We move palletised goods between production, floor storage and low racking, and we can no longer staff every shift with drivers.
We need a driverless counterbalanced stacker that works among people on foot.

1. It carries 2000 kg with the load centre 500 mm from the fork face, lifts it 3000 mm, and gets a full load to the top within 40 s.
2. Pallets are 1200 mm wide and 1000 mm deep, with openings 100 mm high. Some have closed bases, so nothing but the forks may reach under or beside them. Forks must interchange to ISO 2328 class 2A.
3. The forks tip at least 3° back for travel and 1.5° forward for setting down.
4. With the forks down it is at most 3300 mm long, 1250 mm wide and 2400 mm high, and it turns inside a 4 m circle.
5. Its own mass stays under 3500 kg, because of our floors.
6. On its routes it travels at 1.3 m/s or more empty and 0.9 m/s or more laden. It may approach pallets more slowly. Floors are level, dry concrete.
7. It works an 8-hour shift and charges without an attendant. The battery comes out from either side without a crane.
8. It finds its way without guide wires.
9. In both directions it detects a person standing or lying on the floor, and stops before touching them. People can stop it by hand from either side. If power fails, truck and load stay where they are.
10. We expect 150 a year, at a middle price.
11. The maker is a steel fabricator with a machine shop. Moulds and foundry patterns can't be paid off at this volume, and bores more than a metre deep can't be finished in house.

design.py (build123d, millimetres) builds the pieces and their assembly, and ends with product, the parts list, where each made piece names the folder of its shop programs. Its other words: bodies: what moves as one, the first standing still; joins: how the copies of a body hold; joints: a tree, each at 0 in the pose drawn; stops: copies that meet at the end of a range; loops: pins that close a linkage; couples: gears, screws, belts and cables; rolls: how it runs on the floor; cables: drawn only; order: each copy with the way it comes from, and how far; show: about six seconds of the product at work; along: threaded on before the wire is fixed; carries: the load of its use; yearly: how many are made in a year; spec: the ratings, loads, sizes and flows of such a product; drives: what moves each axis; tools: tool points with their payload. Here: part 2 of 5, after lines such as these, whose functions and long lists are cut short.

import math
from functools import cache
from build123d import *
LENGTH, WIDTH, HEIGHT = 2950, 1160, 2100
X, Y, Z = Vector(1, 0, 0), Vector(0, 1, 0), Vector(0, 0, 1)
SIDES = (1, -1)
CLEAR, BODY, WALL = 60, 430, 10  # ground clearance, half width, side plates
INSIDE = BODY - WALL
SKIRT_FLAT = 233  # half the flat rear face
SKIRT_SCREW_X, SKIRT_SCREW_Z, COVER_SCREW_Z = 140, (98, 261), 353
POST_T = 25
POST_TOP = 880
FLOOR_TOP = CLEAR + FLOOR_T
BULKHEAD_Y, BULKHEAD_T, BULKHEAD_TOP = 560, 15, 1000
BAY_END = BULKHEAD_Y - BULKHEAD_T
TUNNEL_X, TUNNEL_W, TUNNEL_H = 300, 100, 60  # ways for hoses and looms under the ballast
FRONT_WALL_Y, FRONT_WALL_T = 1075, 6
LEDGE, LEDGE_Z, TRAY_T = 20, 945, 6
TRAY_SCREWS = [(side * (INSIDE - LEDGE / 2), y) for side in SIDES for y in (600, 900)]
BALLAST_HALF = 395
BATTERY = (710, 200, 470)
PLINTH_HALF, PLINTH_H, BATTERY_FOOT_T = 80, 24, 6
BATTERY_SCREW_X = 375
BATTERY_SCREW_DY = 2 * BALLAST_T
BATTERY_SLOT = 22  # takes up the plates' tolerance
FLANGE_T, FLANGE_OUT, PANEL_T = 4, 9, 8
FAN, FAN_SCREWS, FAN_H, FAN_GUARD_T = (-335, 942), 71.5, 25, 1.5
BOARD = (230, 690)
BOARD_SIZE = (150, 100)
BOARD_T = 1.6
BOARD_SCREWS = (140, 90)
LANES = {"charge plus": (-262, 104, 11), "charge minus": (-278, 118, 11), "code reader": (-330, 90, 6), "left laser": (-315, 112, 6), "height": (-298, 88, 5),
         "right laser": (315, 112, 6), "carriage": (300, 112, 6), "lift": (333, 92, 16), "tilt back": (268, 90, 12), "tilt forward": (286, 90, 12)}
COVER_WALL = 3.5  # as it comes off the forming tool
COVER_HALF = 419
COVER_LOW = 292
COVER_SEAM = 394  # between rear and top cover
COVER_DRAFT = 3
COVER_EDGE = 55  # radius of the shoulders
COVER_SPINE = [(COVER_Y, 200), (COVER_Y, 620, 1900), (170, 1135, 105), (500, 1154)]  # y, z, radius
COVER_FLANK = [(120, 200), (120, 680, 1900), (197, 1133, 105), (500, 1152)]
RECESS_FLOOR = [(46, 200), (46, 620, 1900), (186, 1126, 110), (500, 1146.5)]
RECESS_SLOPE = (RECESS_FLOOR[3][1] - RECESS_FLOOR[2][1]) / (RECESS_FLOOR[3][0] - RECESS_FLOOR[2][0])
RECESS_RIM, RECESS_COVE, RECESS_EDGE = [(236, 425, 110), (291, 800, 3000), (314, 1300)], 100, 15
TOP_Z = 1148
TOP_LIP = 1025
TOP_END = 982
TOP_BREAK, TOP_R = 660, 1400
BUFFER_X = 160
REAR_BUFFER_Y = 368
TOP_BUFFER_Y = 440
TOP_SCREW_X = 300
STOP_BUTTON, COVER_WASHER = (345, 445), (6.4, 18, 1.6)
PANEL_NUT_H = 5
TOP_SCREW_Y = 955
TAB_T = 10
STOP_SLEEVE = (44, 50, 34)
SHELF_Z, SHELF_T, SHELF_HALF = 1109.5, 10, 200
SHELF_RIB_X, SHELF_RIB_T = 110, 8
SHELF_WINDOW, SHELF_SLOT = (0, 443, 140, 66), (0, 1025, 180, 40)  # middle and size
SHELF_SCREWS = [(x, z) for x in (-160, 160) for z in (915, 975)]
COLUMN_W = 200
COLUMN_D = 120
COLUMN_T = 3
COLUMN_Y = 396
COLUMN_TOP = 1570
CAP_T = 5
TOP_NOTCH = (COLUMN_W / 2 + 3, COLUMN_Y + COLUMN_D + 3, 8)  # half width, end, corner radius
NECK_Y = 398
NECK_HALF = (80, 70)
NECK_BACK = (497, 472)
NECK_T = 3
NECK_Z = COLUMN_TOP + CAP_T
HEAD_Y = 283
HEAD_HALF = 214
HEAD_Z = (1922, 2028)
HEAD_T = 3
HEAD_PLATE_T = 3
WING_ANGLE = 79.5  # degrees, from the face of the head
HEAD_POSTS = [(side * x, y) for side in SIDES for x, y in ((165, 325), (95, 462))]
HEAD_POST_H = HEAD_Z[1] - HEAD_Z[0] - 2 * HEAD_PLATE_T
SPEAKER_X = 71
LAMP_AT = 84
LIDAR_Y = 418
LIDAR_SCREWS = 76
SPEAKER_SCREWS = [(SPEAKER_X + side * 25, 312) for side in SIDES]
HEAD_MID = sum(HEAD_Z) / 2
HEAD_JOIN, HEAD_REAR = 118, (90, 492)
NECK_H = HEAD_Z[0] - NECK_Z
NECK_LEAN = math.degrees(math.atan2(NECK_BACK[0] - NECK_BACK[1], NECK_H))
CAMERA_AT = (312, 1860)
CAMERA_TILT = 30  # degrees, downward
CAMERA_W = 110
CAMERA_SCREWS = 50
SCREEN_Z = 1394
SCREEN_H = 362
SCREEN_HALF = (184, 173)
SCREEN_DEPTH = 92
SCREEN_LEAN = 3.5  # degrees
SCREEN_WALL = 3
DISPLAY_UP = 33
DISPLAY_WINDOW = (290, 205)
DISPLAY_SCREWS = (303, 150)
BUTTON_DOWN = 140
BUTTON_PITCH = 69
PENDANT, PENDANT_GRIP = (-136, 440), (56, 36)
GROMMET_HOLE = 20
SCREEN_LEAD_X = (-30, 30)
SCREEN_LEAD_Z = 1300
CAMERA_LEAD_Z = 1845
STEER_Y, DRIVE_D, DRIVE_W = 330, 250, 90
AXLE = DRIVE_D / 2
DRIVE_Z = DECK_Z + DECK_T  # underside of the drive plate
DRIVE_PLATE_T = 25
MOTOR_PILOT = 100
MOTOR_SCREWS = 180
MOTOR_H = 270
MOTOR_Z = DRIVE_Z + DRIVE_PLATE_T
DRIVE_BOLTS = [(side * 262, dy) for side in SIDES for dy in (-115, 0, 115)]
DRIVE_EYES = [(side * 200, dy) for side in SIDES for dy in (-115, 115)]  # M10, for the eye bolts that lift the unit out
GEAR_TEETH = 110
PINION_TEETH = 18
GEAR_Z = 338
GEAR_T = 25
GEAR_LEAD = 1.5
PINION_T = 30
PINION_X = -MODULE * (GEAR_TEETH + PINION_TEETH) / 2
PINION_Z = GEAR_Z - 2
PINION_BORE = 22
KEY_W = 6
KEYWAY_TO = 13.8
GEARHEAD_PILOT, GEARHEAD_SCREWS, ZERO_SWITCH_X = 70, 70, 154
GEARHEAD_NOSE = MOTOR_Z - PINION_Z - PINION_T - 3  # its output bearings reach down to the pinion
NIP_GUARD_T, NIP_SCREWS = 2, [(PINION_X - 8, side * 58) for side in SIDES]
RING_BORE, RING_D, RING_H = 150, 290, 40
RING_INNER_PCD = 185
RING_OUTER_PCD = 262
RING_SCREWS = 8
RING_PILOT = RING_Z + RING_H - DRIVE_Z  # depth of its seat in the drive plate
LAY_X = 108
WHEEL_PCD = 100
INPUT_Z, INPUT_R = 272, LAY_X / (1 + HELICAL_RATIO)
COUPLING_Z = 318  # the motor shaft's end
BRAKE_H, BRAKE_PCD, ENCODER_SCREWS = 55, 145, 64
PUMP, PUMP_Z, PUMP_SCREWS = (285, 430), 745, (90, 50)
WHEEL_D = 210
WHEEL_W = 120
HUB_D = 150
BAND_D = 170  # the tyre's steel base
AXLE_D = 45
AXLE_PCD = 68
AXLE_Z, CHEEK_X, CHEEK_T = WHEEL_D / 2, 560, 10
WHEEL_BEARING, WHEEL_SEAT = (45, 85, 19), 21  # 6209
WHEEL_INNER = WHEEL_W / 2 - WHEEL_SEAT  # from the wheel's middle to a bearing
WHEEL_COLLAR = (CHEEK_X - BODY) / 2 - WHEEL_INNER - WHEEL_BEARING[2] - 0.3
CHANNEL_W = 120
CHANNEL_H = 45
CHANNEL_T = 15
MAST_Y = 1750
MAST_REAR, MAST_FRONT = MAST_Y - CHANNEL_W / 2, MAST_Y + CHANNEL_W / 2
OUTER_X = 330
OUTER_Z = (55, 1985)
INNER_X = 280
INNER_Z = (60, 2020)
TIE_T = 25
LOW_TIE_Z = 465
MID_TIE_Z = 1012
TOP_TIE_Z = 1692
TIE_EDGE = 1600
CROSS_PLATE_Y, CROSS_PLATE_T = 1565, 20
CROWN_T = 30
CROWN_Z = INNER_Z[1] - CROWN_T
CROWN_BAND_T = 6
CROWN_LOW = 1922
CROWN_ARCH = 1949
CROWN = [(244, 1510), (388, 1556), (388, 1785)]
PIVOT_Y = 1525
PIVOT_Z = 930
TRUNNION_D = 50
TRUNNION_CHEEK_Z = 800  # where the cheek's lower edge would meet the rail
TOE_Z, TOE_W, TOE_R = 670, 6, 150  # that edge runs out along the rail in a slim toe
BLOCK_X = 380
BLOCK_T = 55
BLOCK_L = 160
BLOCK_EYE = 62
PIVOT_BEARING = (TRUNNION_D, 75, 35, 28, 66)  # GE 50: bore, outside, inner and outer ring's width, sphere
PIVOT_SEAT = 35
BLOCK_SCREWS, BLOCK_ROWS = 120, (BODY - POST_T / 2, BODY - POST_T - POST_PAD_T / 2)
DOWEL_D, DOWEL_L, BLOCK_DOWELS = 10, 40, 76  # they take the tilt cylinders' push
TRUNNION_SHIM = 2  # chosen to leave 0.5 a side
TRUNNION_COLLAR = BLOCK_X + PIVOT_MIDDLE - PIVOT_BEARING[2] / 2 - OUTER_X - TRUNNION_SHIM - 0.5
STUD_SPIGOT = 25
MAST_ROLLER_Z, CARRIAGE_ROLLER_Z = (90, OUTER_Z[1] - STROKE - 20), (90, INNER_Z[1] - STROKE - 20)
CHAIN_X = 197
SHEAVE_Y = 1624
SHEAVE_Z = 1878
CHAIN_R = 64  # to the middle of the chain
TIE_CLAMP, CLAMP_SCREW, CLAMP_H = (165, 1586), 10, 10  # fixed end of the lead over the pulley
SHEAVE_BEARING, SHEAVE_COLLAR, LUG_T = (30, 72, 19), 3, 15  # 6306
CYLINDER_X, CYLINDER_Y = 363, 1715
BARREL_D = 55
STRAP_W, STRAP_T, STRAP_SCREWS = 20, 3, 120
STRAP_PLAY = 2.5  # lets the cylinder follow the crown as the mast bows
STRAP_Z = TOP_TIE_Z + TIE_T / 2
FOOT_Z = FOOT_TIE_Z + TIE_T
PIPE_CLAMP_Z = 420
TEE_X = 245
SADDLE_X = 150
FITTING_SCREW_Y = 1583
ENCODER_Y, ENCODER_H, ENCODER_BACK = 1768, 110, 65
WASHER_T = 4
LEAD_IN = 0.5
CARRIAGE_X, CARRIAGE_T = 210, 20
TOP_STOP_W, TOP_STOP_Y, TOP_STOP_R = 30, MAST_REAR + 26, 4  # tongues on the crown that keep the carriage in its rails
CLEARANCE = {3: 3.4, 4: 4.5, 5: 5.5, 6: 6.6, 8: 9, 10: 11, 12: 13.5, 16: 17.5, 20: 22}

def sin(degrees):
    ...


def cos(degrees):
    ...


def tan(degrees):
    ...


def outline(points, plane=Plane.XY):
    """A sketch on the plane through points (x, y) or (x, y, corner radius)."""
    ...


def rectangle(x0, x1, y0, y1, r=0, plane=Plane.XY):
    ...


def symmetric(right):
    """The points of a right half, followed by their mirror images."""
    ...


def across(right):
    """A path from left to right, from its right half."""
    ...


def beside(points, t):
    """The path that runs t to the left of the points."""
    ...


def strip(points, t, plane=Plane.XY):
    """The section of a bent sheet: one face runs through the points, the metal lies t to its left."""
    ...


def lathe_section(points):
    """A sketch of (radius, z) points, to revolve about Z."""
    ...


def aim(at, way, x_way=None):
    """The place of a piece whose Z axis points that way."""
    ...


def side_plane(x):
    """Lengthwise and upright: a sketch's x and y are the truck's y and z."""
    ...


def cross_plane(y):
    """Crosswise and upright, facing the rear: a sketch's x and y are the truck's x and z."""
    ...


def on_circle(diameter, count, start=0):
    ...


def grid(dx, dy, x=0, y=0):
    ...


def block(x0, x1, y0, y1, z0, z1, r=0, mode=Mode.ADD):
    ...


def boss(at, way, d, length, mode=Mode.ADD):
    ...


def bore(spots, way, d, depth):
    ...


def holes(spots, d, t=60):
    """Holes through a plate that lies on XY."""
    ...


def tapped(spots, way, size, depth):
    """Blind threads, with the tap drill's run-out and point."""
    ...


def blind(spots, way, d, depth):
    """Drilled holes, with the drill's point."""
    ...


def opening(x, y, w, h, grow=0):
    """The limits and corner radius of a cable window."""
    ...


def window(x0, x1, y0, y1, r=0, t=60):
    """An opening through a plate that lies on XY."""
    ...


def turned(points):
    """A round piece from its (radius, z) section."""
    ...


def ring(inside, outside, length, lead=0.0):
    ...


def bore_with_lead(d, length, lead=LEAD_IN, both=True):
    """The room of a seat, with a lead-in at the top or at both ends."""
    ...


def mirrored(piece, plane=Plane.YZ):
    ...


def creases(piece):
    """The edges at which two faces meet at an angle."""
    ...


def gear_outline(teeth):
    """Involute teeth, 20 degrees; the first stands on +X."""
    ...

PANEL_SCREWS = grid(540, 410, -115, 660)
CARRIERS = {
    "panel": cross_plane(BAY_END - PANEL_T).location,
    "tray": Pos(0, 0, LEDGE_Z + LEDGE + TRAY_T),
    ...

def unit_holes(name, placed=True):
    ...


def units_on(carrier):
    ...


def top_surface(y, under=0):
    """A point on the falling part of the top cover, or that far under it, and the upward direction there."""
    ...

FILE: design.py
def make_battery():
    w, d, h = BATTERY
    with BuildPart() as battery:
        block(-w / 2, w / 2, -d / 2, d / 2, PLINTH_H, h, 8)
        block(-w / 2, w / 2, -PLINTH_HALF, PLINTH_HALF, 0, PLINTH_H)
        block(-BALLAST_HALF, BALLAST_HALF, -PLINTH_HALF, PLINTH_HALF, 0, BATTERY_FOOT_T, 8)
        with BuildSketch():
            with Locations(*grid(2 * BATTERY_SCREW_X, BATTERY_SCREW_DY)):
                SlotOverall(BATTERY_SLOT, CLEARANCE[12], rotation=90)
        extrude(amount=BATTERY_FOOT_T, mode=Mode.SUBTRACT)
        for side in SIDES:  # pull handles
            extrude(outline([(side * x, z) for x, z in ((w / 2, 90), (w / 2 + 45, 90), (w / 2 + 45, 220), (w / 2, 220), (w / 2, 210), (w / 2 + 35, 210), (w / 2 + 35, 100),
                                                        (w / 2, 100))], cross_plane(8)), 16)
        block(-290, -190, -30, 40, h, h + 62, 6)  # plug
        for x in (-60, 200):
            block(x - 50, x + 50, -8, 8, h, h + 30)
            block(x - 38, x + 38, -9, 9, h, h + 20, mode=Mode.SUBTRACT)
    return battery.part


def make_power_panel():
    with BuildPart() as panel:
        block(-400, 170, 440, 880, 0, PANEL_T, 8)
        holes(PANEL_SCREWS, CLEARANCE[8])
        holes([at for name in units_on("panel") for at in unit_holes(name)], 6)
    return panel.part


def make_tray():
    with BuildPart() as tray:
        block(2 - INSIDE, INSIDE - 2, BULKHEAD_Y + 5, 932, 0, TRAY_T, 8)
        holes(TRAY_SCREWS, CLEARANCE[6])
        holes([at for name in units_on("tray") for at in unit_holes(name)], 5)
        holes(grid(*BOARD_SCREWS, *BOARD), 3)
    return tray.part


def make_output_board():
    with BuildPart() as board:
        block(-BOARD_SIZE[0] / 2, BOARD_SIZE[0] / 2, -BOARD_SIZE[1] / 2, BOARD_SIZE[1] / 2, 0, BOARD_T)
        holes(grid(*BOARD_SCREWS), 3.2)
    return board.part


def make_fan():
    with BuildPart() as fan:
        block(-40, 40, -40, 40, 0, FAN_H, 4)
        holes([(0, 0)], 76)
        holes(grid(FAN_SCREWS, FAN_SCREWS), CLEARANCE[4])
        boss((0, 0, 2), Z, 34, 21)
        for angle in range(0, 180, 45):
            add(Pos(0, 0, 12) * Rot(0, 0, angle) * Solid.make_box(78, 2, 16, Plane((-39, -1, -8))))
    return fan.part


def make_fan_guard():
    with BuildPart() as guard:
        block(-40, 40, -40, 40, 0, FAN_GUARD_T, 4)
        for x in range(-30, 31, 10):
            half = round(math.sqrt(40**2 - x**2))
            window(x - 4, x + 4, 3 - half, half - 3)
        holes(grid(FAN_SCREWS, FAN_SCREWS), CLEARANCE[4])
    return guard.part


# The power pack stands upright: tank, valve block with the gear pump under it, motor.
def make_valve_block():
    with BuildPart() as valves:
        back = BAY_END - PUMP[1]
        block(-70, 70, -70, back, -45, 45, 4)
        for x in (-42, 0, 42):  # coils of the lowering and tilt valves
            boss((x, -70, 0), -Y, 36, 55)
        boss((-70, 0, 0), -X, 22, 45)  # pressure transducer in the lift line
        bore([(x, back, z) for x, z in grid(*PUMP_SCREWS)], -Y, 10, 22)
    return valves.part


def make_oil_tank():
    with BuildPart() as tank:
        extrude(outline([(88, 88, 87), (-100, 88, 30), (-100, -110, 30), (88, -110, 30)], Plane.XY.offset(-305)), 245)
        fillet([*tank.edges().group_by(Axis.Z)[0], *tank.edges().group_by(Axis.Z)[-1]], 12)
        boss((0, 0, -60), Z, 124, 15)
    return tank.part


def make_pump_motor():
    return turned([(0, 45), (55, 45), (55, 60), (68, 62), (68, 250), (60, 262), (0, 262)])


# ---------------------------------------------------------------- covers
@cache
def rear_cover_body(inset):
    """The rear cover as a solid, or the room inside it; it runs on past the cover's edges."""
    with BuildPart() as recess:
        floor = beside(RECESS_FLOOR, -inset)
        extrude(outline([*floor, (floor[-1][0], 1250), (-50, 1250), (-50, floor[0][1])], side_plane(-BODY)), 2 * BODY)
        extrude(outline(beside(across(RECESS_RIM), -inset), cross_plane(600)), 700, mode=Mode.INTERSECT)
        fillet([e for e in recess.edges() if e.center().Z < 1200 and min((e @ 0).Y, (e @ 1).Y) > 0 and e.center().Y < 480], RECESS_COVE + inset)
    with BuildPart() as body:
        paths = [(beside(path, -inset), x) for path, x in ((COVER_FLANK, -BODY), (COVER_SPINE, -SKIRT_FLAT), (COVER_SPINE, SKIRT_FLAT), (COVER_FLANK, BODY))]
        loft([outline([*path, (path[-1][0], path[0][1])], side_plane(x)) for path, x in paths], ruled=True)
        extrude(outline(symmetric([(COVER_HALF - inset + (y - COVER_SEAM) * tan(COVER_DRAFT), y) for y in (0, 600)])), 1300, mode=Mode.INTERSECT)
        fillet([e for e in body.edges() if abs(e.center().X) > 380 and e.center().Z > 201 and e.center().Y < 480], COVER_EDGE - inset)
        add(recess.part, mode=Mode.SUBTRACT)
        fillet([e for e in creases(body.part) if abs(e.center().X) < 300 and e.center().Z > 201 and e.center().Y < 480], RECESS_EDGE - inset)
    return body.part


def make_rear_cover():
    with BuildPart() as cover:
        add(rear_cover_body(0))
        block(-BODY, BODY, 0, COVER_SEAM, COVER_LOW, 1200, mode=Mode.INTERSECT)
        add(rear_cover_body(COVER_WALL), mode=Mode.SUBTRACT)
        bore([(side * SKIRT_SCREW_X, 0, COVER_SCREW_Z) for side in SIDES], Y, 7, 50)
        bore([(side * BUFFER_X, REAR_BUFFER_Y, TOP_Z) for side in SIDES], -Z, 7, 30)
    return cover.part


def make_cover_tab():
    with BuildPart() as tab:
        block(-20, 20, SKIRT_SCREW_Z[1] - 25, COVER_SCREW_Z + 12, 0, TAB_T, 5)
        holes([(0, SKIRT_SCREW_Z[1])], 8)
        holes([(0, COVER_SCREW_Z)], 6)
    return tab.part


@cache
def top_cover_body(inset):
    """The top cover as a solid, or the room inside it; it runs on past the cover's edges."""
    start, end, low = COVER_SEAM - 20, TOP_END + 25, 940
    with BuildPart() as body:
        path = beside([(start, TOP_Z), (TOP_BREAK, TOP_Z, TOP_R), (end, top_surface(end)[0].Z)], -inset)
        extrude(outline([*path, (path[-1][0], low), (start, low)], side_plane(-BODY)), 2 * BODY)
        extrude(outline(symmetric([(COVER_HALF - inset - (z - TOP_LIP) * tan(COVER_DRAFT), z) for z in (900, 1200)]), cross_plane(1100)), 800, mode=Mode.INTERSECT)
        fillet([e for e in body.edges() if abs(e.center().X) > 380 and min((e @ 0).Z, (e @ 1).Z) > low + 1], COVER_EDGE - inset)
    return body.part


def make_top_cover():
    with BuildPart() as cover:
        add(top_cover_body(0))
        block(-BODY, BODY, COVER_SEAM + 3, TOP_END, TOP_LIP, 1200, mode=Mode.INTERSECT)
        add(top_cover_body(COVER_WALL), mode=Mode.SUBTRACT)
        block(-TOP_NOTCH[0], TOP_NOTCH[0], COVER_SEAM - 20, TOP_NOTCH[1], 1100, 1200, TOP_NOTCH[2], Mode.SUBTRACT)
        bore([(side * STOP_BUTTON[0], STOP_BUTTON[1], TOP_Z + 1) for side in SIDES], -Z, 22.5, 10)
        bore([(side * BUFFER_X, TOP_BUFFER_Y, TOP_Z + 1) for side in SIDES], -Z, 7, 10)
        at, up = top_surface(TOP_SCREW_Y, -1)
        bore([at + X * side * TOP_SCREW_X for side in SIDES], -up, 7, 10)
    return cover.part


def make_spacer(d, height, size, stud):
    """A rubber buffer or a spacer: a stud below, a thread above."""
    with BuildPart() as spacer:
        boss((0, 0, 0), Z, d, height)
        boss((0, 0, 0), -Z, size, stud)
        bore([(0, 0, height)], -Z, size, min(12, height - 2))
    return spacer.part


def make_head_spacer():
    with BuildPart() as spacer:
        extrude(outline(on_circle(8 / cos(30), 6)), HEAD_POST_H)
        bore([(0, 0, 0), (0, 0, HEAD_POST_H - 12)], Z, 5, 12)
    return spacer.part


def make_grommet(wall, hole=GROMMET_HOLE, inside=10):
    r = hole / 2
    return turned([(inside / 2, -2), (r + 1.5, -2), (r + 1.5, 0), (r, 0), (r, wall), (r + 3, wall), (r + 3, wall + 2), (inside / 2, wall + 2)])


def grommet_steps(wall):
    """How far its lips and its waist stand beyond the hole, and their levels."""
    return (1.5, -2, 0), (0, 0, wall), (3, wall, wall + 2)


def make_edge_trim(size, wall):
    """Lines a cable window."""
    with BuildPart() as trim:
        for grow, low, high in grommet_steps(wall):
            *limits, r = opening(*size, grow)
            block(*limits, low, high, r)
        *limits, r = opening(*size, -2)
        block(*limits, -2, wall + 2, r, Mode.SUBTRACT)
    return trim.part


def make_cable_entry(side):
    """Shuts a tunnel's mouth and grips what passes; x across, y up."""
    with BuildPart() as entry:
        for grow, low, high in grommet_steps(FRONT_WALL_T):
            half = TUNNEL_W / 2 + grow
            extrude(outline(symmetric([(half, 0), (half, TUNNEL_H + grow, 20 + grow)]), Plane.XY.offset(low)), high - low)
        for x, z, d in LANES.values():
            if x * side > 0:
                bore([(x - side * TUNNEL_X, z - FLOOR_TOP, -2)], Z, d, FRONT_WALL_T + 4)
    return entry.part


def make_lead_clamp():
    """The lead runs along x."""
    with BuildPart() as clamp:
        block(-6, 6, -6, CLAMP_SCREW + 6, 0, CLAMP_H, 2)
        extrude(outline(symmetric([(2.9, 0), (2.9, 5.8, 2.8)]), side_plane(-6)), 12, mode=Mode.SUBTRACT)
        holes([(0, CLAMP_SCREW)], CLEARANCE[6])
    return clamp.part


def make_cover_washer():
    return ring(*COVER_WASHER)


def make_sealing_washer():
    """Its rubber face takes up the slope of the cover."""
    hole, d, t = COVER_WASHER
    with BuildPart() as washer:
        boss((0, 0, t), -Z, d, t + 2)
        bore([(0, 0, t)], -Z, hole, t + 2)
        split(bisect_by=Plane((0, d / 2, 0), z_dir=(0, -RECESS_SLOPE, 1)))
    return washer.part


def panel_device(head, d, behind):
    """A button, lamp or switch for a round panel hole: the head's section, then the threaded body."""
    return turned([(0, -behind), (d / 2, -behind), (d / 2, 0), *head])


def make_stop_button():
    return panel_device([(15, 0), (15, 5), (12, 6), (12, 15), (20, 20), (20, 25), (16, 28), (0, 29)], 22, 45)


def make_lamp():
    return panel_device([(30, 0), (30, 4), (26, 10), (16, 15), (0, 17)], 22, 30)


def make_push_button():
    return panel_device([(11, 0), (11, 2), (9, 4), (7, 4), (7, 6), (0, 6)], 16, 30)


def make_socket():
    return panel_device([(14, 0), (14, 4), (9, 4), (9, 1), (0, 1)], 16, 25)


def make_key_switch():
    with BuildPart() as switch:
        add(panel_device([(13, 0), (13, 12), (9, 14), (0, 14)], 16, 30))
        block(-2.5, 2.5, -5, 5, 14, 24, 1)
        extrude(rectangle(-12, 12, 22, 50, 8, side_plane(-3)), 6)  # the key's bow
    return switch.part


def make_panel_nut(d):
    with BuildPart() as nut:
        extrude(outline(on_circle((d + 6) / cos(30), 6)), PANEL_NUT_H)
        holes([(0, 0)], d)
    return nut.part


# ---------------------------------------------------------------- tower
def make_tower_shelf():
    with BuildPart() as shelf:
        extrude(strip([(BAY_END, 890), (BAY_END, SHELF_Z, 25), (345, SHELF_Z)], SHELF_T, side_plane(-SHELF_HALF)), 2 * SHELF_HALF)
        x, y = STOP_BUTTON
        block(-x - 30, x + 30, y - 30, y + 30, SHELF_Z - SHELF_T, SHELF_Z, 15)  # arms under the stop buttons
        bore([(side * x, y, SHELF_Z) for side in SIDES], -Z, 30, SHELF_T)
        bore([(x, BAY_END, z) for x, z in SHELF_SCREWS], -Y, CLEARANCE[12], SHELF_T)
        bore([(side * BUFFER_X, y, SHELF_Z) for side in SIDES for y in (REAR_BUFFER_Y, TOP_BUFFER_Y)], -Z, 6, SHELF_T)
        for size, face in ((SHELF_WINDOW, Plane.XY.offset(SHELF_Z - SHELF_T)), (SHELF_SLOT, cross_plane(BAY_END))):
            extrude(rectangle(*opening(*size), face), SHELF_T, mode=Mode.SUBTRACT)
    return shelf.part


def make_shelf_gusset():
    y, z = BAY_END - SHELF_T, SHELF_Z - SHELF_T
    with BuildPart() as gusset:
        extrude(outline([(y, 900), (y, z - 16), (y - 16, z), (420, z), (420, z - 15, 5), (y - 20, 900, 5)]), SHELF_RIB_T)
    return gusset.part


def make_stop_sleeve():
    """Backs the top cover where a stop button is struck."""
    return ring(*STOP_SLEEVE)


def make_column():
    with BuildPart() as column:
        block(-COLUMN_W / 2, COLUMN_W / 2, -COLUMN_D / 2, COLUMN_D / 2, 0, COLUMN_TOP - SHELF_Z, 6)
        window(COLUMN_T - COLUMN_W / 2, COLUMN_W / 2 - COLUMN_T, COLUMN_T - COLUMN_D / 2, COLUMN_D / 2 - COLUMN_T, 3, COLUMN_TOP)
        bore([(x, -COLUMN_D / 2, SCREEN_LEAD_Z - SHELF_Z) for x in SCREEN_LEAD_X], Y, GROMMET_HOLE, COLUMN_T)
    return column.part


def make_column_cap():
    (x, y), (w, d) = PENDANT, (size / 2 + 0.5 for size in PENDANT_GRIP)
    with BuildPart() as cap:
        extrude(outline([(COLUMN_W / 2, COLUMN_Y, 6), (COLUMN_W / 2, COLUMN_Y + COLUMN_D, 6), (-COLUMN_W / 2, COLUMN_Y + COLUMN_D, 6),
                         (x - 42, y + 35, 10), (x - 42, COLUMN_Y, 10)]), CAP_T)
        window(-55, 55, 415, 475, 12)
        window(x - w, x + w, y - d, y + d, 8)
    return cap.part


def make_pendant():
    w, d = (size / 2 for size in PENDANT_GRIP)
    with BuildPart() as pendant:
        block(-w, w, -d, d, -40, 102, 8)
        block(-w - 5, w + 5, -d - 5, d + 5, 0, 6, 8)
        extrude(outline([(-46, 92, 5), (46, 104, 5), (46, 192, 5), (-66, 182, 5)], cross_plane(22)), 44)
    return pendant.part


def make_neck():
    with BuildPart() as neck:
        for inset, mode in ((0, Mode.ADD), (NECK_T, Mode.SUBTRACT)):
            with BuildPart(mode=mode) as taper:
                half = lambda z: NECK_HALF[0] + (NECK_HALF[1] - NECK_HALF[0]) * z / NECK_H - inset
                extrude(outline(symmetric([(half(z), z) for z in (-10, NECK_H + 10)]), cross_plane(520)), 520 - NECK_Y - inset)
                fillet([e for e in taper.edges().group_by(Axis.Y)[0] if e.length > NECK_H], 2 * NECK_T - inset)
        extrude(outline([(NECK_Y - 1, 0), (NECK_BACK[0], 0), (NECK_BACK[1], NECK_H), (NECK_Y - 1, NECK_H)], side_plane(-100)), 200, mode=Mode.INTERSECT)
        bore([(0, NECK_Y, CAMERA_LEAD_Z - NECK_Z)], Y, GROMMET_HOLE, NECK_T)
    return neck.part


def make_neck_back():
    with BuildPart() as back:
        extrude(outline(symmetric([(NECK_HALF[0], 0.3), (NECK_HALF[1], NECK_H / cos(NECK_LEAN) - 0.5)])), NECK_T)
    return back.part


def on_wing(along, inset=0, z=0, side=1):
    """A point on a wing of the head, and the wing's outward direction."""
    out = Vector(side * sin(WING_ANGLE), -cos(WING_ANGLE), 0)
    return Vector(side * (HEAD_HALF + along * cos(WING_ANGLE)), HEAD_Y + along * sin(WING_ANGLE), z) - out * inset, out


def head_plan(inset, end):
    return beside(across([(HEAD_HALF, HEAD_Y, 32), tuple(on_wing(end)[0])[:2]]), inset)


HEAD_OUTLINE = [*head_plan(HEAD_T, HEAD_JOIN), (*HEAD_REAR, 6), (-HEAD_REAR[0], HEAD_REAR[1], 6)]


def make_head_band():
    low, high = HEAD_Z
    wing = [(40, low), (115, low, 200), (205, low - 26, 12), (209, high - 40, 8), (120, high, 170), (40, high)]
    with BuildPart() as band:
        extrude(strip(head_plan(0, 40), HEAD_T, Plane.XY.offset(low)), high - low)
        root, out = on_wing(0, HEAD_T)
        with BuildPart() as right:
            extrude(outline(wing, Plane(origin=root, x_dir=Z.cross(out), z_dir=out)), HEAD_T)
            bore([on_wing(LAMP_AT, 0, HEAD_MID)[0]], -out, 22.5, HEAD_T)
            mirror(about=Plane.YZ)
        grille = Plane(origin=(SPEAKER_X, HEAD_Y + HEAD_T, HEAD_MID + 4), x_dir=(1, 0, 0), z_dir=(0, -1, 0))
        with BuildSketch(grille):
            for radius, start in ((39, 8), (24, 53)):
                for k in range(4):
                    with BuildLine(mode=Mode.PRIVATE):
                        arc = CenterArc((0, 0), radius, start + 90 * k + 240 / radius, 74 - 240 / radius)
                    SlotArc(arc, 6)
            Circle(5)
            with Locations((-104, 26), (-104, 2), (-120, 14)):  # microphone
                Circle(3)
        extrude(amount=HEAD_T, mode=Mode.SUBTRACT)
    return band.part


def make_head_floor():
    with BuildPart() as floor:
        extrude(outline(HEAD_OUTLINE), HEAD_PLATE_T)
        window(-48, 48, 410, 456, 10)
        holes(HEAD_POSTS, CLEARANCE[5])
        holes(SPEAKER_SCREWS, CLEARANCE[4])
    return floor.part


def make_head_back():
    with BuildPart() as back:
        end = on_wing(HEAD_JOIN, HEAD_T)[0]
        end += (Vector(*HEAD_REAR) - end).normalized() * 1.5
        extrude(strip(across([(*HEAD_REAR, 6), (end.X, end.Y)])[::-1], HEAD_T), HEAD_POST_H)
    return back.part


def make_head_lid():
    with BuildPart() as lid:
        extrude(outline([*head_plan(HEAD_T + 0.4, HEAD_JOIN), *HEAD_OUTLINE[-2:]]), HEAD_PLATE_T)
        holes([*HEAD_POSTS, *grid(LIDAR_SCREWS, LIDAR_SCREWS, 0, LIDAR_Y)], CLEARANCE[5])
        holes([(0, LIDAR_Y)], 24)
    return lid.part


def make_lidar():
    top = HEIGHT - HEAD_Z[1]
    with BuildPart() as lidar:
        block(-52, 52, -52, 52, 0, 31, 8)
        block(-16, 16, -64, -52, 4, 24, 3)  # plug housing
        add(turned([(0, 31), (41, 31), (39, top - 9), (45, top - 7), (45, top - 2), (42, top), (0, top)]))
        bore([(x, y, 0) for x, y in grid(LIDAR_SCREWS, LIDAR_SCREWS)], Z, 5, 12)
    return lidar.part


def make_speaker():
    with BuildPart() as speaker:
        block(-46, 46, -24, 14, 0, 97, 4)
        add(Solid.make_cone(42, 14, 16, Plane(origin=(0, -24, HEAD_MID + 4 - HEAD_Z[0] - HEAD_PLATE_T), z_dir=(0, 1, 0))), mode=Mode.SUBTRACT)
        bore([(x - SPEAKER_X, 0, 0) for x, _ in SPEAKER_SCREWS], Z, 4, 11)
    return speaker.part


CAMERA = Pos(0, *CAMERA_AT) * Rot(CAMERA_TILT, 0, 0)


def make_camera_bracket():
    half = CAMERA_W / 2 + NECK_T
    with BuildPart() as bracket:
        extrude(strip(across([(half, NECK_Y, 6), (half, 270)])[::-1], NECK_T, Plane.XY.offset(1790)), 130)
        extrude(outline([(NECK_Y, 1805), (335, 1805, 10), (280, 1888, 8), (305, 1905, 8), (345, 1880, 10), (NECK_Y, 1880)], side_plane(-half)), 2 * half, mode=Mode.INTERSECT)
        bore([(CAMERA * Pos(-half, 0, side * CAMERA_SCREWS / 2)).position for side in SIDES], X, CLEARANCE[5], 2 * half)
        bore([(0, NECK_Y, CAMERA_LEAD_Z)], -Y, GROMMET_HOLE, NECK_T)
    return bracket.part


def make_camera():
    with BuildPart() as camera:
        extrude(rectangle(-CAMERA_W / 2, CAMERA_W / 2, -48, 48, 6, cross_plane(22)), 52)
        for x, d in ((-22, 30), (24, 18)):
            bore([(x, -30, 0)], Y, d, 3)
        for side in SIDES:
            bore([(side * CAMERA_W / 2, 0, k * CAMERA_SCREWS / 2) for k in SIDES], -X * side, 5, 12)
    return camera.part


# The screen housing lies on its back: x across, y up the column, z toward the reader.
SCREEN = Pos(0, 0, SCREEN_Z) * cross_plane(COLUMN_Y).location
SCREEN_FACE = Pos(0, 0, SCREEN_DEPTH) * Rot(-SCREEN_LEAN, 0, 0)
SCREEN_BUTTONS = [SCREEN_FACE * Pos(k * BUTTON_PITCH, -BUTTON_DOWN) for k in range(-2, 3)]


def on_screen_side(side):
    """The place of the key switch or the service socket in a side wall."""
    taper = (SCREEN_HALF[0] - SCREEN_HALF[1]) / SCREEN_H
    flat = Vector(side, taper, 0).normalized()
    return aim(Vector(side * (sum(SCREEN_HALF) / 2 + 108 * taper), -108, 45) - flat * 45 * tan(COVER_DRAFT), flat * cos(COVER_DRAFT) + Z * sin(COVER_DRAFT))


SCREEN_SCREWS = [(Vector(x, side * (SCREEN_H / 2 - 18 * tan(COVER_DRAFT)), 18), Vector(0, side * cos(COVER_DRAFT), sin(COVER_DRAFT))) for side in SIDES for x in (-125, 125)]


@cache
def screen_body(inset):
    def section(z):
        less = inset + z * tan(COVER_DRAFT)
        low, high = (SCREEN_HALF[0], -SCREEN_H / 2, 28), (SCREEN_HALF[1], SCREEN_H / 2, 28)
        path = beside([(0, low[1]), low, high, (0, high[1])], less)[1:3]
        return outline(symmetric(path), Plane.XY.offset(z))

    with BuildPart() as body:
        loft([section(-15), section(125)], ruled=True)
        split(bisect_by=Plane(SCREEN_FACE).offset(-inset), keep=Keep.BOTTOM)
        fillet(body.faces().sort_by(Axis.Z)[-1].edges(), 10 - inset)
    return body.part


def make_screen_housing():
    (w, h), top = DISPLAY_WINDOW, 2 * SCREEN_DEPTH
    with BuildPart() as housing:
        add(screen_body(0))
        split(bisect_by=Plane.XY.offset(0.5), keep=Keep.TOP)
        add(screen_body(SCREEN_WALL), mode=Mode.SUBTRACT)
        extrude(rectangle(-w / 2, w / 2, DISPLAY_UP - h / 2, DISPLAY_UP + h / 2, 6, Plane(SCREEN_FACE).offset(-10)), top, mode=Mode.SUBTRACT)
        for place, d in [*((p, 16.5) for p in (*SCREEN_BUTTONS, on_screen_side(1), on_screen_side(-1))),
                         *((SCREEN_FACE * Pos(*at), CLEARANCE[3]) for at in grid(*DISPLAY_SCREWS, 0, DISPLAY_UP)), *((aim(*s), CLEARANCE[5]) for s in SCREEN_SCREWS)]:
            way = Plane(place).z_dir
            bore([place.position + way], -way, d, SCREEN_WALL + 2)
    return housing.part


def make_screen_back():
    edge = SCREEN_H / 2 - SCREEN_WALL - 0.1
    with BuildPart() as back:
        extrude(strip(across([(edge, 0, 6), (edge - 30 * tan(COVER_DRAFT), 30)]), NECK_T, side_plane(-145)), 290)
        extrude(outline(symmetric([(SCREEN_HALF[0] - 7, -155, 8), (SCREEN_HALF[1] - 6, 155, 8)])), NECK_T)
        holes([(x, SCREEN_LEAD_Z - SCREEN_Z) for x in SCREEN_LEAD_X], GROMMET_HOLE)
        for at, out in SCREEN_SCREWS:
            bore([at], -out, CLEARANCE[5], 10)
    return back.part


def make_display():
    w, h = DISPLAY_WINDOW
    with BuildPart() as display:
        block(-158, 158, -118, 118, 0, 5, 8)
        block(2 - w / 2, w / 2 - 2, 2 - h / 2, h / 2 - 2, -42, 0, 6)
        block(-136, 136, -96, 96, 2, 5, mode=Mode.SUBTRACT)
        bore([(x, y, 0) for x, y in grid(*DISPLAY_SCREWS)], Z, 3, 4.2)
    return display.part


def make_display_glass():
    with BuildPart() as glass:
        block(-134.5, 134.5, -94.5, 94.5, 2, 4)
    return glass.part


# ---------------------------------------------------------------- drive and steering
def make_drive_plate():
    with BuildPart() as plate:
        block(-290, 290, -150, 150, 0, DRIVE_PLATE_T, 20)
        for x, d in ((0, MOTOR_PILOT), (PINION_X, GEARHEAD_PILOT)):
            add(Pos(x, 0) * bore_with_lead(d, DRIVE_PLATE_T, both=False), mode=Mode.SUBTRACT)
        bore([(0, 0, 0)], Z, RING_D, RING_PILOT)
        holes(DRIVE_BOLTS, CLEARANCE[16])
        holes(on_circle(RING_OUTER_PCD, RING_SCREWS, 22.5), CLEARANCE[10])
        holes([*grid(MOTOR_SCREWS, MOTOR_SCREWS), *DRIVE_EYES], 10)
        holes(grid(GEARHEAD_SCREWS, GEARHEAD_SCREWS, PINION_X), 6)
        holes(NIP_SCREWS, 6)
        holes([(ZERO_SWITCH_X, 0)], 12)
    return plate.part


def make_slewing_outer():
    with BuildPart() as outer:
        revolve(lathe_section([(113, 3), (RING_D / 2 - 0.05, 3), (RING_D / 2 - 0.05, RING_H), (113, RING_H), (113, 27), (120, 20), (113, 13)]), Axis.Z)
        holes(on_circle(RING_OUTER_PCD, RING_SCREWS, 22.5), 10)
    return outer.part

def make_slewing_inner():
    with BuildPart() as inner:
        revolve(lathe_section([(RING_BORE / 2, 0), (112.9, 0), (112.9, 13), (119.9, 20), (112.9, 27), (112.9, RING_H - 3), (RING_BORE / 2, RING_H - 3)]), Axis.Z)
        holes(on_circle(RING_INNER_PCD, RING_SCREWS, 22.5), CLEARANCE[10])
        bore([(x, y, 26) for x, y in on_circle(RING_INNER_PCD, RING_SCREWS, 22.5)], Z, 17.5, 15)
    return inner.part


def make_steering_gear():
    """Its teeth are induction-hardened, and are brushed with open-gear grease from the drive bay."""
    with BuildPart() as gear:
        extrude(gear_outline(GEAR_TEETH), GEAR_T)
        add(bore_with_lead(RING_BORE, GEAR_T, GEAR_LEAD), mode=Mode.SUBTRACT)
        holes(on_circle(RING_INNER_PCD, RING_SCREWS, 22.5), CLEARANCE[10])
        tapped([(ZERO_SWITCH_X, 0, GEAR_T)], -Z, 5, 12)
    return gear.part


def make_nip_guard():
    """Hangs under the drive plate, round the pinion and under its mesh."""
    floor, half = PINION_Z - 2 - NIP_GUARD_T - DRIVE_Z, 42
    with BuildPart() as guard:
        extrude(strip(across([(half, floor, 5), (half, -NIP_GUARD_T, 3), (half + 28, -NIP_GUARD_T)]), NIP_GUARD_T, side_plane(PINION_X - 40)), 65)
        block(PINION_X, PINION_X + 57, 8 - half, half - 8, floor, floor + NIP_GUARD_T, 8)
        bore([(PINION_X, 0, floor)], Z, 46, NIP_GUARD_T)
        bore([(x, y, 0) for x, y in NIP_SCREWS], -Z, CLEARANCE[6], NIP_GUARD_T)
    return guard.part


def make_steering_pinion():
    with BuildPart() as pinion:
        extrude(gear_outline(PINION_TEETH), PINION_T)
        add(bore_with_lead(PINION_BORE, PINION_T), mode=Mode.SUBTRACT)
        window(0, KEYWAY_TO, -KEY_W / 2, KEY_W / 2)  # DIN 6885 key, 6 x 6
    return pinion.part


def make_end_washer():
    return ring(CLEARANCE[8], 40, WASHER_T)


def make_steering_motor():
    pilot = GEARHEAD_PILOT / 2 - 0.03
    with BuildPart() as motor:
        block(-45, 45, -45, 45, 0, 12, 6)
        add(turned([(0, -GEARHEAD_NOSE), (pilot - 1, -GEARHEAD_NOSE), (pilot - 1, -DRIVE_PLATE_T - 1), (pilot, -DRIVE_PLATE_T), (pilot, 0), (40, 0), (40, 105), (36, 107),
                    (36, 118), (40, 120), (40, 240), (34, 244), (34, 272), (0, 272)]))
        block(-14, 14, 30, 58, 195, 235, 3)
        holes(grid(GEARHEAD_SCREWS, GEARHEAD_SCREWS), CLEARANCE[6], 12)
        add(turned([(0, -GEARHEAD_NOSE), (14.05, -GEARHEAD_NOSE), (14.05, 19.9), (24.1, 19.9), (24.1, 40.1), (0, 40.1)]), mode=Mode.SUBTRACT)
    return motor.part


def make_steering_shaft():
    top = MOTOR_Z - PINION_Z
    with BuildPart() as shaft:
        r = PINION_BORE / 2 - 0.01
        revolve(lathe_section([(0, 0.5), (r, 0.5), (r, PINION_T), (14, PINION_T), (14, top + 20), (24, top + 20), (24, top + 40), (0, top + 40)]), Axis.Z)
        block(0, KEYWAY_TO - 0.3, 0.01 - KEY_W / 2, KEY_W / 2 - 0.01, 3, PINION_T - 3)
        bore([(0, 0, 0)], Z, 8, 22)
    return shaft.part


def make_zero_switch():
    return turned([(0, 0), (6, 0), (6, 80), (5, 80), (5, 92), (0, 92)])


def make_gearbox_case():
    with BuildPart() as case:
        extrude(outline([(-115, -115, 114), (0, -115), (LAY_X + 97, -97, 96), (LAY_X + 97, 97, 96), (0, 115), (-115, 115, 114)], Plane.XY.offset(256)), GEAR_Z - 256)
        boss((0, 0, GEAR_Z), Z, RING_BORE - 0.05, GEAR_T + 8)
        block(62, 150, -55, 55, 190, 258, 15)
        boss((55, 0, AXLE), X, 210, 95)
        boss((27, 0, AXLE), X, 110, 30)
        bore([(0, 0, 264)], Z, 60, 44)
        bore([(LAY_X, 0, 264)], Z, 182, 44)
        bore([(63, 0, AXLE)], X, 194, 72)
        bore([(27, 0, AXLE)], X, 50.1, 118.1)
        bore([(0, 0, 300)], Z, 45.1, 75)
        bore([(LAY_X, 0, 200)], Z, 30.1, 120.1)
        bore([(x, y, GEAR_Z) for x, y in on_circle(RING_INNER_PCD, RING_SCREWS, 22.5)], -Z, 10, 23)
    return case.part


def make_gearbox_input():
    with BuildPart() as pinion:
        revolve(lathe_section([(0, 264.1), (12, 264.1), (12, INPUT_Z), (INPUT_R - 0.1, INPUT_Z), (INPUT_R - 0.1, 302), (27, 302), (27, 307.9), (22.5, 307.9), (22.5, 355),
                               (0, 355)]), Axis.Z)
        extrude(outline(on_circle(20.06, 6), Plane.XY.offset(COUPLING_Z)), 40, mode=Mode.SUBTRACT)  # spline
    return pinion.part


def make_gearbox_layshaft():
    r = LAY_X - INPUT_R - 0.1
    return turned([(0, 190), (12, 190), (15, 216), (15, 264.1), (24, 264.1), (24, INPUT_Z + 2), (r, INPUT_Z + 2), (r, 300), (15, 300), (15, 320), (0, 320)])


def make_gearbox_output():
    with BuildPart() as shaft:
        revolve(lathe_section([(0, -2), (30, -2), (30, 10), (65, 10), (65, 25), (25, 25), (25, 63.1), (40, 63.1), (40, 76), (91, 76), (91, 92.8), (66, 95.6), (66, 88),
                               (25, 88), (25, 145), (0, 145)]), Axis.Z)
        holes(on_circle(WHEEL_PCD, 5), 12, 25)
    return shaft.part


def make_drive_rim():
    half = DRIVE_W / 2
    with BuildPart() as rim:
        revolve(lathe_section([(30.03, -2), (85, -2), (85, -half), (95, -half), (95, half), (85, half), (85, 10), (30.03, 10)]), Axis.Z)
        bore([(x, y, -2) for x, y in on_circle(WHEEL_PCD, 5)], Z, CLEARANCE[12], 12)
    return rim.part


def tyre(inside, outside, width, taper=3):
    return turned([(inside / 2, -width / 2), (outside / 2, taper - width / 2, 2 * taper), (outside / 2, width / 2 - taper, 2 * taper), (inside / 2, width / 2)])


def make_drive_tyre():
    return tyre(190, DRIVE_D, DRIVE_W)


def make_traction_stator():
    with BuildPart() as stator:
        block(-110, 110, -110, 110, 0, 15, 20)
        boss((0, 0, 0), -Z, MOTOR_PILOT - 0.05, 6)
        boss((0, 0, 15), Z, 196, MOTOR_H - 15)
        block(90, 135, -50, 50, 150, 230, 5)  # terminal box
        add(turned([(0, -6), (12.55, -6), (12.55, 20), (80, 20), (80, 60), (55.4, 60), (55.4, 210), (80, 210), (80, MOTOR_H - 20), (12.55, MOTOR_H - 20),
                    (12.55, MOTOR_H), (0, MOTOR_H)]), mode=Mode.SUBTRACT)
        holes(grid(MOTOR_SCREWS, MOTOR_SCREWS), CLEARANCE[10], 15)
        bore([(x, y, MOTOR_H) for x, y in on_circle(BRAKE_PCD, 3)], -Z, 6, 15)
    return stator.part


def make_traction_rotor():
    with BuildPart() as rotor:
        revolve(lathe_section([(0, -68), (12.5, -68), (12.5, 20.1), (18, 20.1), (18, 60), (55, 60), (55, 210), (18, 210), (18, MOTOR_H - 20.1), (12.5, MOTOR_H - 20.1),
                               (12.5, MOTOR_H + 2), (0, MOTOR_H + 2)]), Axis.Z)
        extrude(outline(on_circle(20, 6), Plane.XY.offset(COUPLING_Z + 2 - MOTOR_Z)), MOTOR_Z - COUPLING_Z - 70)  # spline
        extrude(outline(on_circle(20, 6), Plane.XY.offset(MOTOR_H + 2)), 20)
        boss((0, 0, MOTOR_H + 22), Z, 8, BRAKE_H - 14)
    return rotor.part


def make_brake_magnet():
    with BuildPart() as magnet:
        revolve(lathe_section([(62, 0), (82, 0), (82, BRAKE_H), (20, BRAKE_H), (20, 16.1), (62, 16.1)]), Axis.Z)
        holes(on_circle(BRAKE_PCD, 3), CLEARANCE[6])
        bore([(side * ENCODER_SCREWS / 2, 0, BRAKE_H) for side in SIDES], -Z, 4, 10)
    return magnet.part


def make_brake_disc():
    with BuildPart() as disc:
        revolve(lathe_section([(0, 2), (17, 2), (17, 6), (59, 6), (59, 16), (0, 16)]), Axis.Z)
        extrude(outline(on_circle(20.06, 6)), 20, mode=Mode.SUBTRACT)
    return disc.part


def make_motor_encoder():
    with BuildPart() as encoder:
        revolve(lathe_section([(5, 0), (38, 0), (38, FLANGE_T), (25, FLANGE_T), (25, 28), (0, 28), (0, 10), (5, 10)]), Axis.Z)
        holes([(side * ENCODER_SCREWS / 2, 0) for side in SIDES], CLEARANCE[4])
    return encoder.part


# ---------------------------------------------------------------- load wheels
def bearing_bore(bearing, width, seat):
    """From +z to -z: two N7 seats, each with a lead-in and a shoulder for the outer ring."""
    r, half = bearing[1] / 2 - 0.01, width / 2
    top = [(r + 0.5, half), (r, half - 0.5), (r, half - seat), (r - 4, half - seat)]
    return [*top, *[(x, -z) for x, z in top[::-1]]]


def make_wheel_hub():
    r, half = HUB_D / 2 + 0.04, WHEEL_W / 2  # the tyre's band is pressed on
    return turned([(r - 1, -half), (r, 1 - half), (r, half - 1), (r - 1, half), *bearing_bore(WHEEL_BEARING, WHEEL_W, WHEEL_SEAT)])


def make_tyre_band():
    return ring(HUB_D, BAND_D, WHEEL_W)


def make_load_tyre():
    return tyre(BAND_D, WHEEL_D, WHEEL_W, 1)


def make_inner_ring(bearing):
    d, big, w = bearing
    r = (2 * d + big) / 6
    return turned([(d / 2, 0), (r, 0), (r, 0.3 * w), (r + 5, w / 2), (r, 0.7 * w), (r, w), (d / 2, w)])


def make_outer_ring(bearing):
    d, big, w = bearing
    r = (2 * d + big) / 6 + 0.05
    return turned([(r, 0.5), (big / 2 - 5, 0.5), (big / 2 - 5, 0), (big / 2, 0), (big / 2, w), (big / 2 - 5, w), (big / 2 - 5, w - 0.5), (r, w - 0.5), (r, 0.7 * w),
                   (r + 5, w / 2), (r, 0.3 * w)])


def make_wheel_spacer():
    return ring(AXLE_D + 0.2, 55, 2 * WHEEL_INNER, 0.5)


def make_wheel_collar():
    return ring(AXLE_D + 0.2, 55, WHEEL_COLLAR, 0.5)


def make_axle():
    r, length, cap = AXLE_D / 2 - 0.01, CHEEK_X + CHEEK_T - BODY + POST_T - 1, WIDTH / 2 - CHEEK_X - CHEEK_T
    with BuildPart() as axle:
        revolve(lathe_section([(0, -length), (r - 1, -length), (r, 1 - length), (r, 0), (44, 0), (44, 4), (43, 5), (21, 5), (21, cap - 1), (20, cap), (0, cap)]), Axis.Z)
        holes(on_circle(AXLE_PCD, 4, 45), CLEARANCE[6], 5)
    return axle.part


# ---------------------------------------------------------------- mast
def channel(length):
    """Rolled mast channel: its back lies on the axis, its flanges point to +y."""
    half = CHANNEL_W / 2
    return extrude(outline(symmetric([(half, 0), (half, CHANNEL_H), (half - CHANNEL_T, CHANNEL_H), (half - CHANNEL_T, CHANNEL_T)])), length)


def make_outer_rail():
    with BuildPart() as rail:
        channel(OUTER_Z[1] - OUTER_Z[0])
        bore([(0, 0, PIPE_CLAMP_Z - OUTER_Z[0])], Y, 6, CHANNEL_T)
        bore([(side * (CYLINDER_Y + STRAP_SCREWS / 2 - MAST_Y), 0, STRAP_Z - OUTER_Z[0]) for side in SIDES], Y, 6, CHANNEL_T)  # for either hand
    return rail.part


def make_inner_rail():
    with BuildPart() as rail:
        channel(INNER_Z[1] - INNER_Z[0])
        bore([(0, 0, z - INNER_Z[0]) for z in MAST_ROLLER_Z], Y, STUD_SPIGOT, CHANNEL_T)
    return rail.part


TIE_ARM = [(OUTER_X - CHANNEL_H, MAST_REAR), (OUTER_X - CHANNEL_H, TIE_EDGE, 20)]
TIE_EAR = [(338, 1668, 10), (395, 1668, 35), (395, 1762, 35), (OUTER_X, 1762)]
WIRE_SCREWS = [(side * 40, ENCODER_Y) for side in SIDES]


def make_foot_tie():
    with BuildPart() as tie:
        extrude(outline(symmetric([(338, 1555, 15), *TIE_EAR, (OUTER_X, MAST_REAR), *TIE_ARM, (55, TIE_EDGE, 20), (55, ENCODER_Y + 28, 15)])), TIE_T)
        holes([(side * CYLINDER_X, CYLINDER_Y) for side in SIDES], CLEARANCE[10])
        holes(WIRE_SCREWS, 6)
    return tie.part


FITTING_SCREWS = [(x + dx, FITTING_SCREW_Y) for x in (TEE_X, SADDLE_X) for dx in (-14, 14)]
TILT_SENSOR_SCREWS = [tuple((CARRIERS["tie"] * Pos(*at)).position)[:2] for at in unit_holes("Tilt sensor")]


def make_mast_tie():
    with BuildPart() as tie:
        extrude(outline(symmetric([(290, 1535), (340, 1560, 15), (340, 1665), (OUTER_X, MAST_REAR), *TIE_ARM])), TIE_T)
        holes([*FITTING_SCREWS, *TILT_SENSOR_SCREWS], 6)
    return tie.part


def make_top_tie():
    with BuildPart() as tie:
        extrude(outline(symmetric([(244, 1515), (338, 1546, 15), (338, 1625), (OUTER_X, 1635), (OUTER_X, MAST_REAR), *TIE_ARM])), TIE_T)
        holes([(side * CHAIN_X, SHEAVE_Y - CHAIN_R) for side in SIDES], CLEARANCE[16])
        tapped([(TIE_CLAMP[0], TIE_CLAMP[1] - CLAMP_SCREW, TIE_T)], -Z, 6, 13)
        for side in SIDES:
            tapped([(side * OUTER_X, CYLINDER_Y - STRAP_SCREWS / 2, TIE_T / 2)], -X * side, 6, 14)
    return tie.part


def make_cylinder_strap():
    """x runs along the rail's back, z out from it."""
    r, ear = BARREL_D / 2 + STRAP_PLAY, STRAP_SCREWS / 2 + 10
    with BuildPart() as strap:
        extrude(strip(across([(r, CYLINDER_X - OUTER_X + r, r), (r, 0, 2 * STRAP_T), (ear, 0)]), STRAP_T, cross_plane(STRAP_W / 2)), STRAP_W)
        holes([(side * STRAP_SCREWS / 2, 0) for side in SIDES], CLEARANCE[6], STRAP_T)
    return strap.part


def make_cross_plate():
    with BuildPart() as plate:
        block(-OUTER_X, OUTER_X, FOOT_Z, LOW_TIE_Z, 0, CROSS_PLATE_T)
    return plate.part


def make_right_gusset():
    low, high = TOP_TIE_Z + TIE_T, CROWN_LOW - 4
    corner, tip = Vector(OUTER_X, 1556), Vector(228, 1524)
    way = (tip - corner).normalized()
    with BuildPart() as gusset:
        extrude(strip([(tip.X, tip.Y), (corner.X, corner.Y, 25), (OUTER_X, MAST_REAR)], WALL, Plane.XY.offset(low)), high - low)
        leg, length = Plane(origin=corner, x_dir=way, z_dir=way.cross(Z)), (tip - corner).length
        extrude(outline([(length, low + 25), (length + 5, low + 25), (length + 5, high + 1), (62, high + 1)], leg), WALL + 1, mode=Mode.SUBTRACT)
        bore([corner + way * 78 + Z * (low + 26)], leg.z_dir, 28, WALL)
    return gusset.part


def make_left_gusset():
    return mirrored(make_right_gusset())


def make_trunnion_cheek():
    """Its toe eases the load into the rail's rear flange, which is in tension."""
    toe = [(MAST_REAR - TOE_W, TRUNNION_CHEEK_Z, TOE_R), (MAST_REAR - TOE_W, TOE_Z), (MAST_REAR, TOE_Z)]
    with BuildPart() as cheek:
        extrude(outline([*toe, (MAST_REAR, MID_TIE_Z), (1560, MID_TIE_Z), (PIVOT_Y - 50, PIVOT_Z + 45, 30), (PIVOT_Y - 50, PIVOT_Z - 55, 30)]), TIE_T)
        holes([(PIVOT_Y, PIVOT_Z)], TRUNNION_D + 0.4)
    return cheek.part


def make_trunnion():
    r, end = TRUNNION_D / 2, BLOCK_X - OUTER_X + BLOCK_T + 2.5
    journal = r - 0.02  # f7 in the bearing's inner ring
    return turned([(0, -TIE_T), (r - 1, -TIE_T), (r, 1 - TIE_T), (r, 0), (35, 0), (35, TRUNNION_COLLAR), (journal, TRUNNION_COLLAR), (journal, end - 1), (r - 1, end),
                   (0, end)])


def make_trunnion_shim():
    return ring(TRUNNION_D, 62, TRUNNION_SHIM)


def make_dowel():
    r = DOWEL_D / 2
    return turned([(0, 0), (r - 1, 0), (r, 1), (r, DOWEL_L - 1), (r - 1, DOWEL_L), (0, DOWEL_L)])


def make_trunnion_block():
    half, seat = PIVOT_Z - POST_TOP, PIVOT_BEARING[1] / 2 - 0.01  # N7
    with BuildPart() as pillow:
        block(-BLOCK_L / 2, BLOCK_L / 2, -half, half, 0, BLOCK_T)
        revolve(lathe_section([(0, 0), (seat + LEAD_IN, 0), (seat, LEAD_IN), (seat, PIVOT_SEAT), (BLOCK_EYE / 2, PIVOT_SEAT), (BLOCK_EYE / 2, BLOCK_T), (0, BLOCK_T)]), Axis.Z,
                mode=Mode.SUBTRACT)
        bore([(side * BLOCK_SCREWS / 2, half, x - BLOCK_X) for side in SIDES for x in BLOCK_ROWS], -Y, CLEARANCE[12], 2 * half)
        blind([(side * BLOCK_DOWELS / 2, -half, BLOCK_ROWS[0] - BLOCK_X) for side in SIDES], Y, DOWEL_D, DOWEL_L / 2 + 2)
    return pillow.part


# The mast hangs in spherical plain bearings, which need no grease and take up the misalignment of the two weldments.
def make_pivot_inner():
    d, _, width, _, sphere = PIVOT_BEARING
    with BuildPart() as inner:
        Sphere(sphere / 2)
        Cylinder(sphere, width, mode=Mode.INTERSECT)
        Cylinder(d / 2, width, mode=Mode.SUBTRACT)
    return inner.part


def make_pivot_outer():
    _, outside, _, width, sphere = PIVOT_BEARING
    with BuildPart() as outer:
        Cylinder(outside / 2, width)
        Sphere(sphere / 2 + 0.03, mode=Mode.SUBTRACT)
    return outer.part


def make_inner_tie():
    with BuildPart() as tie:
        extrude(outline(symmetric([(INNER_X, 1615, 15), (INNER_X, MAST_REAR), (INNER_X - CHANNEL_H, MAST_REAR), (INNER_X - CHANNEL_H, 1650, 12)])), TIE_T)
    return tie.part


CROWN_PATH = [(*CROWN[0], 25), (*CROWN[1], 25), CROWN[2]]


def make_crown_plate():
    """Holds the rails from behind and outside, so that the carriage can run up to their ends, where two tongues stop it."""
    outer = CARRIAGE_X + CARRIAGE_T
    inner = outer - TOP_STOP_W
    tongue = [(outer, MAST_REAR, TOP_STOP_R), (outer, TOP_STOP_Y), (inner, TOP_STOP_Y), (inner, MAST_REAR, TOP_STOP_R)]
    with BuildPart() as plate:
        extrude(outline(symmetric([*CROWN_PATH, (310, CROWN[2][1]), (INNER_X + 8, MAST_FRONT), (INNER_X, MAST_FRONT), (INNER_X, MAST_REAR), *tongue])), CROWN_T)
        holes([(side * INNER_X, MAST_REAR) for side in SIDES], 10)  # reliefs for the rails' corners
        holes([(side * CYLINDER_X, CYLINDER_Y) for side in SIDES], CLEARANCE[12])
    return plate.part


def make_crown_band():
    start = Vector(*CROWN[0]) + (Vector(*CROWN[1]) - Vector(*CROWN[0])).normalized() * 30
    end = CROWN[2][1]
    with BuildPart() as band:
        extrude(strip([(start.X, start.Y), *CROWN_PATH[1:]], CROWN_BAND_T, Plane.XY.offset(CROWN_LOW)), CROWN_ARCH - CROWN_LOW)
        mirror(about=Plane.YZ)
        extrude(strip(across(CROWN_PATH), CROWN_BAND_T, Plane.XY.offset(CROWN_ARCH)), CROWN_Z - CROWN_ARCH)
        extrude(outline([(end - 55, CROWN_LOW), (end, CROWN_LOW), (end, CROWN_ARCH)], side_plane(-400)), 800, mode=Mode.SUBTRACT)
    return band.part


def make_sheave_lug():
    with BuildPart() as lug:
        extrude(outline(symmetric([(32, -32, 31), (45, CROWN_Z - SHEAVE_Z)])), LUG_T)
        holes([(0, 0)], SHEAVE_BEARING[0] + 0.3)
    return lug.part
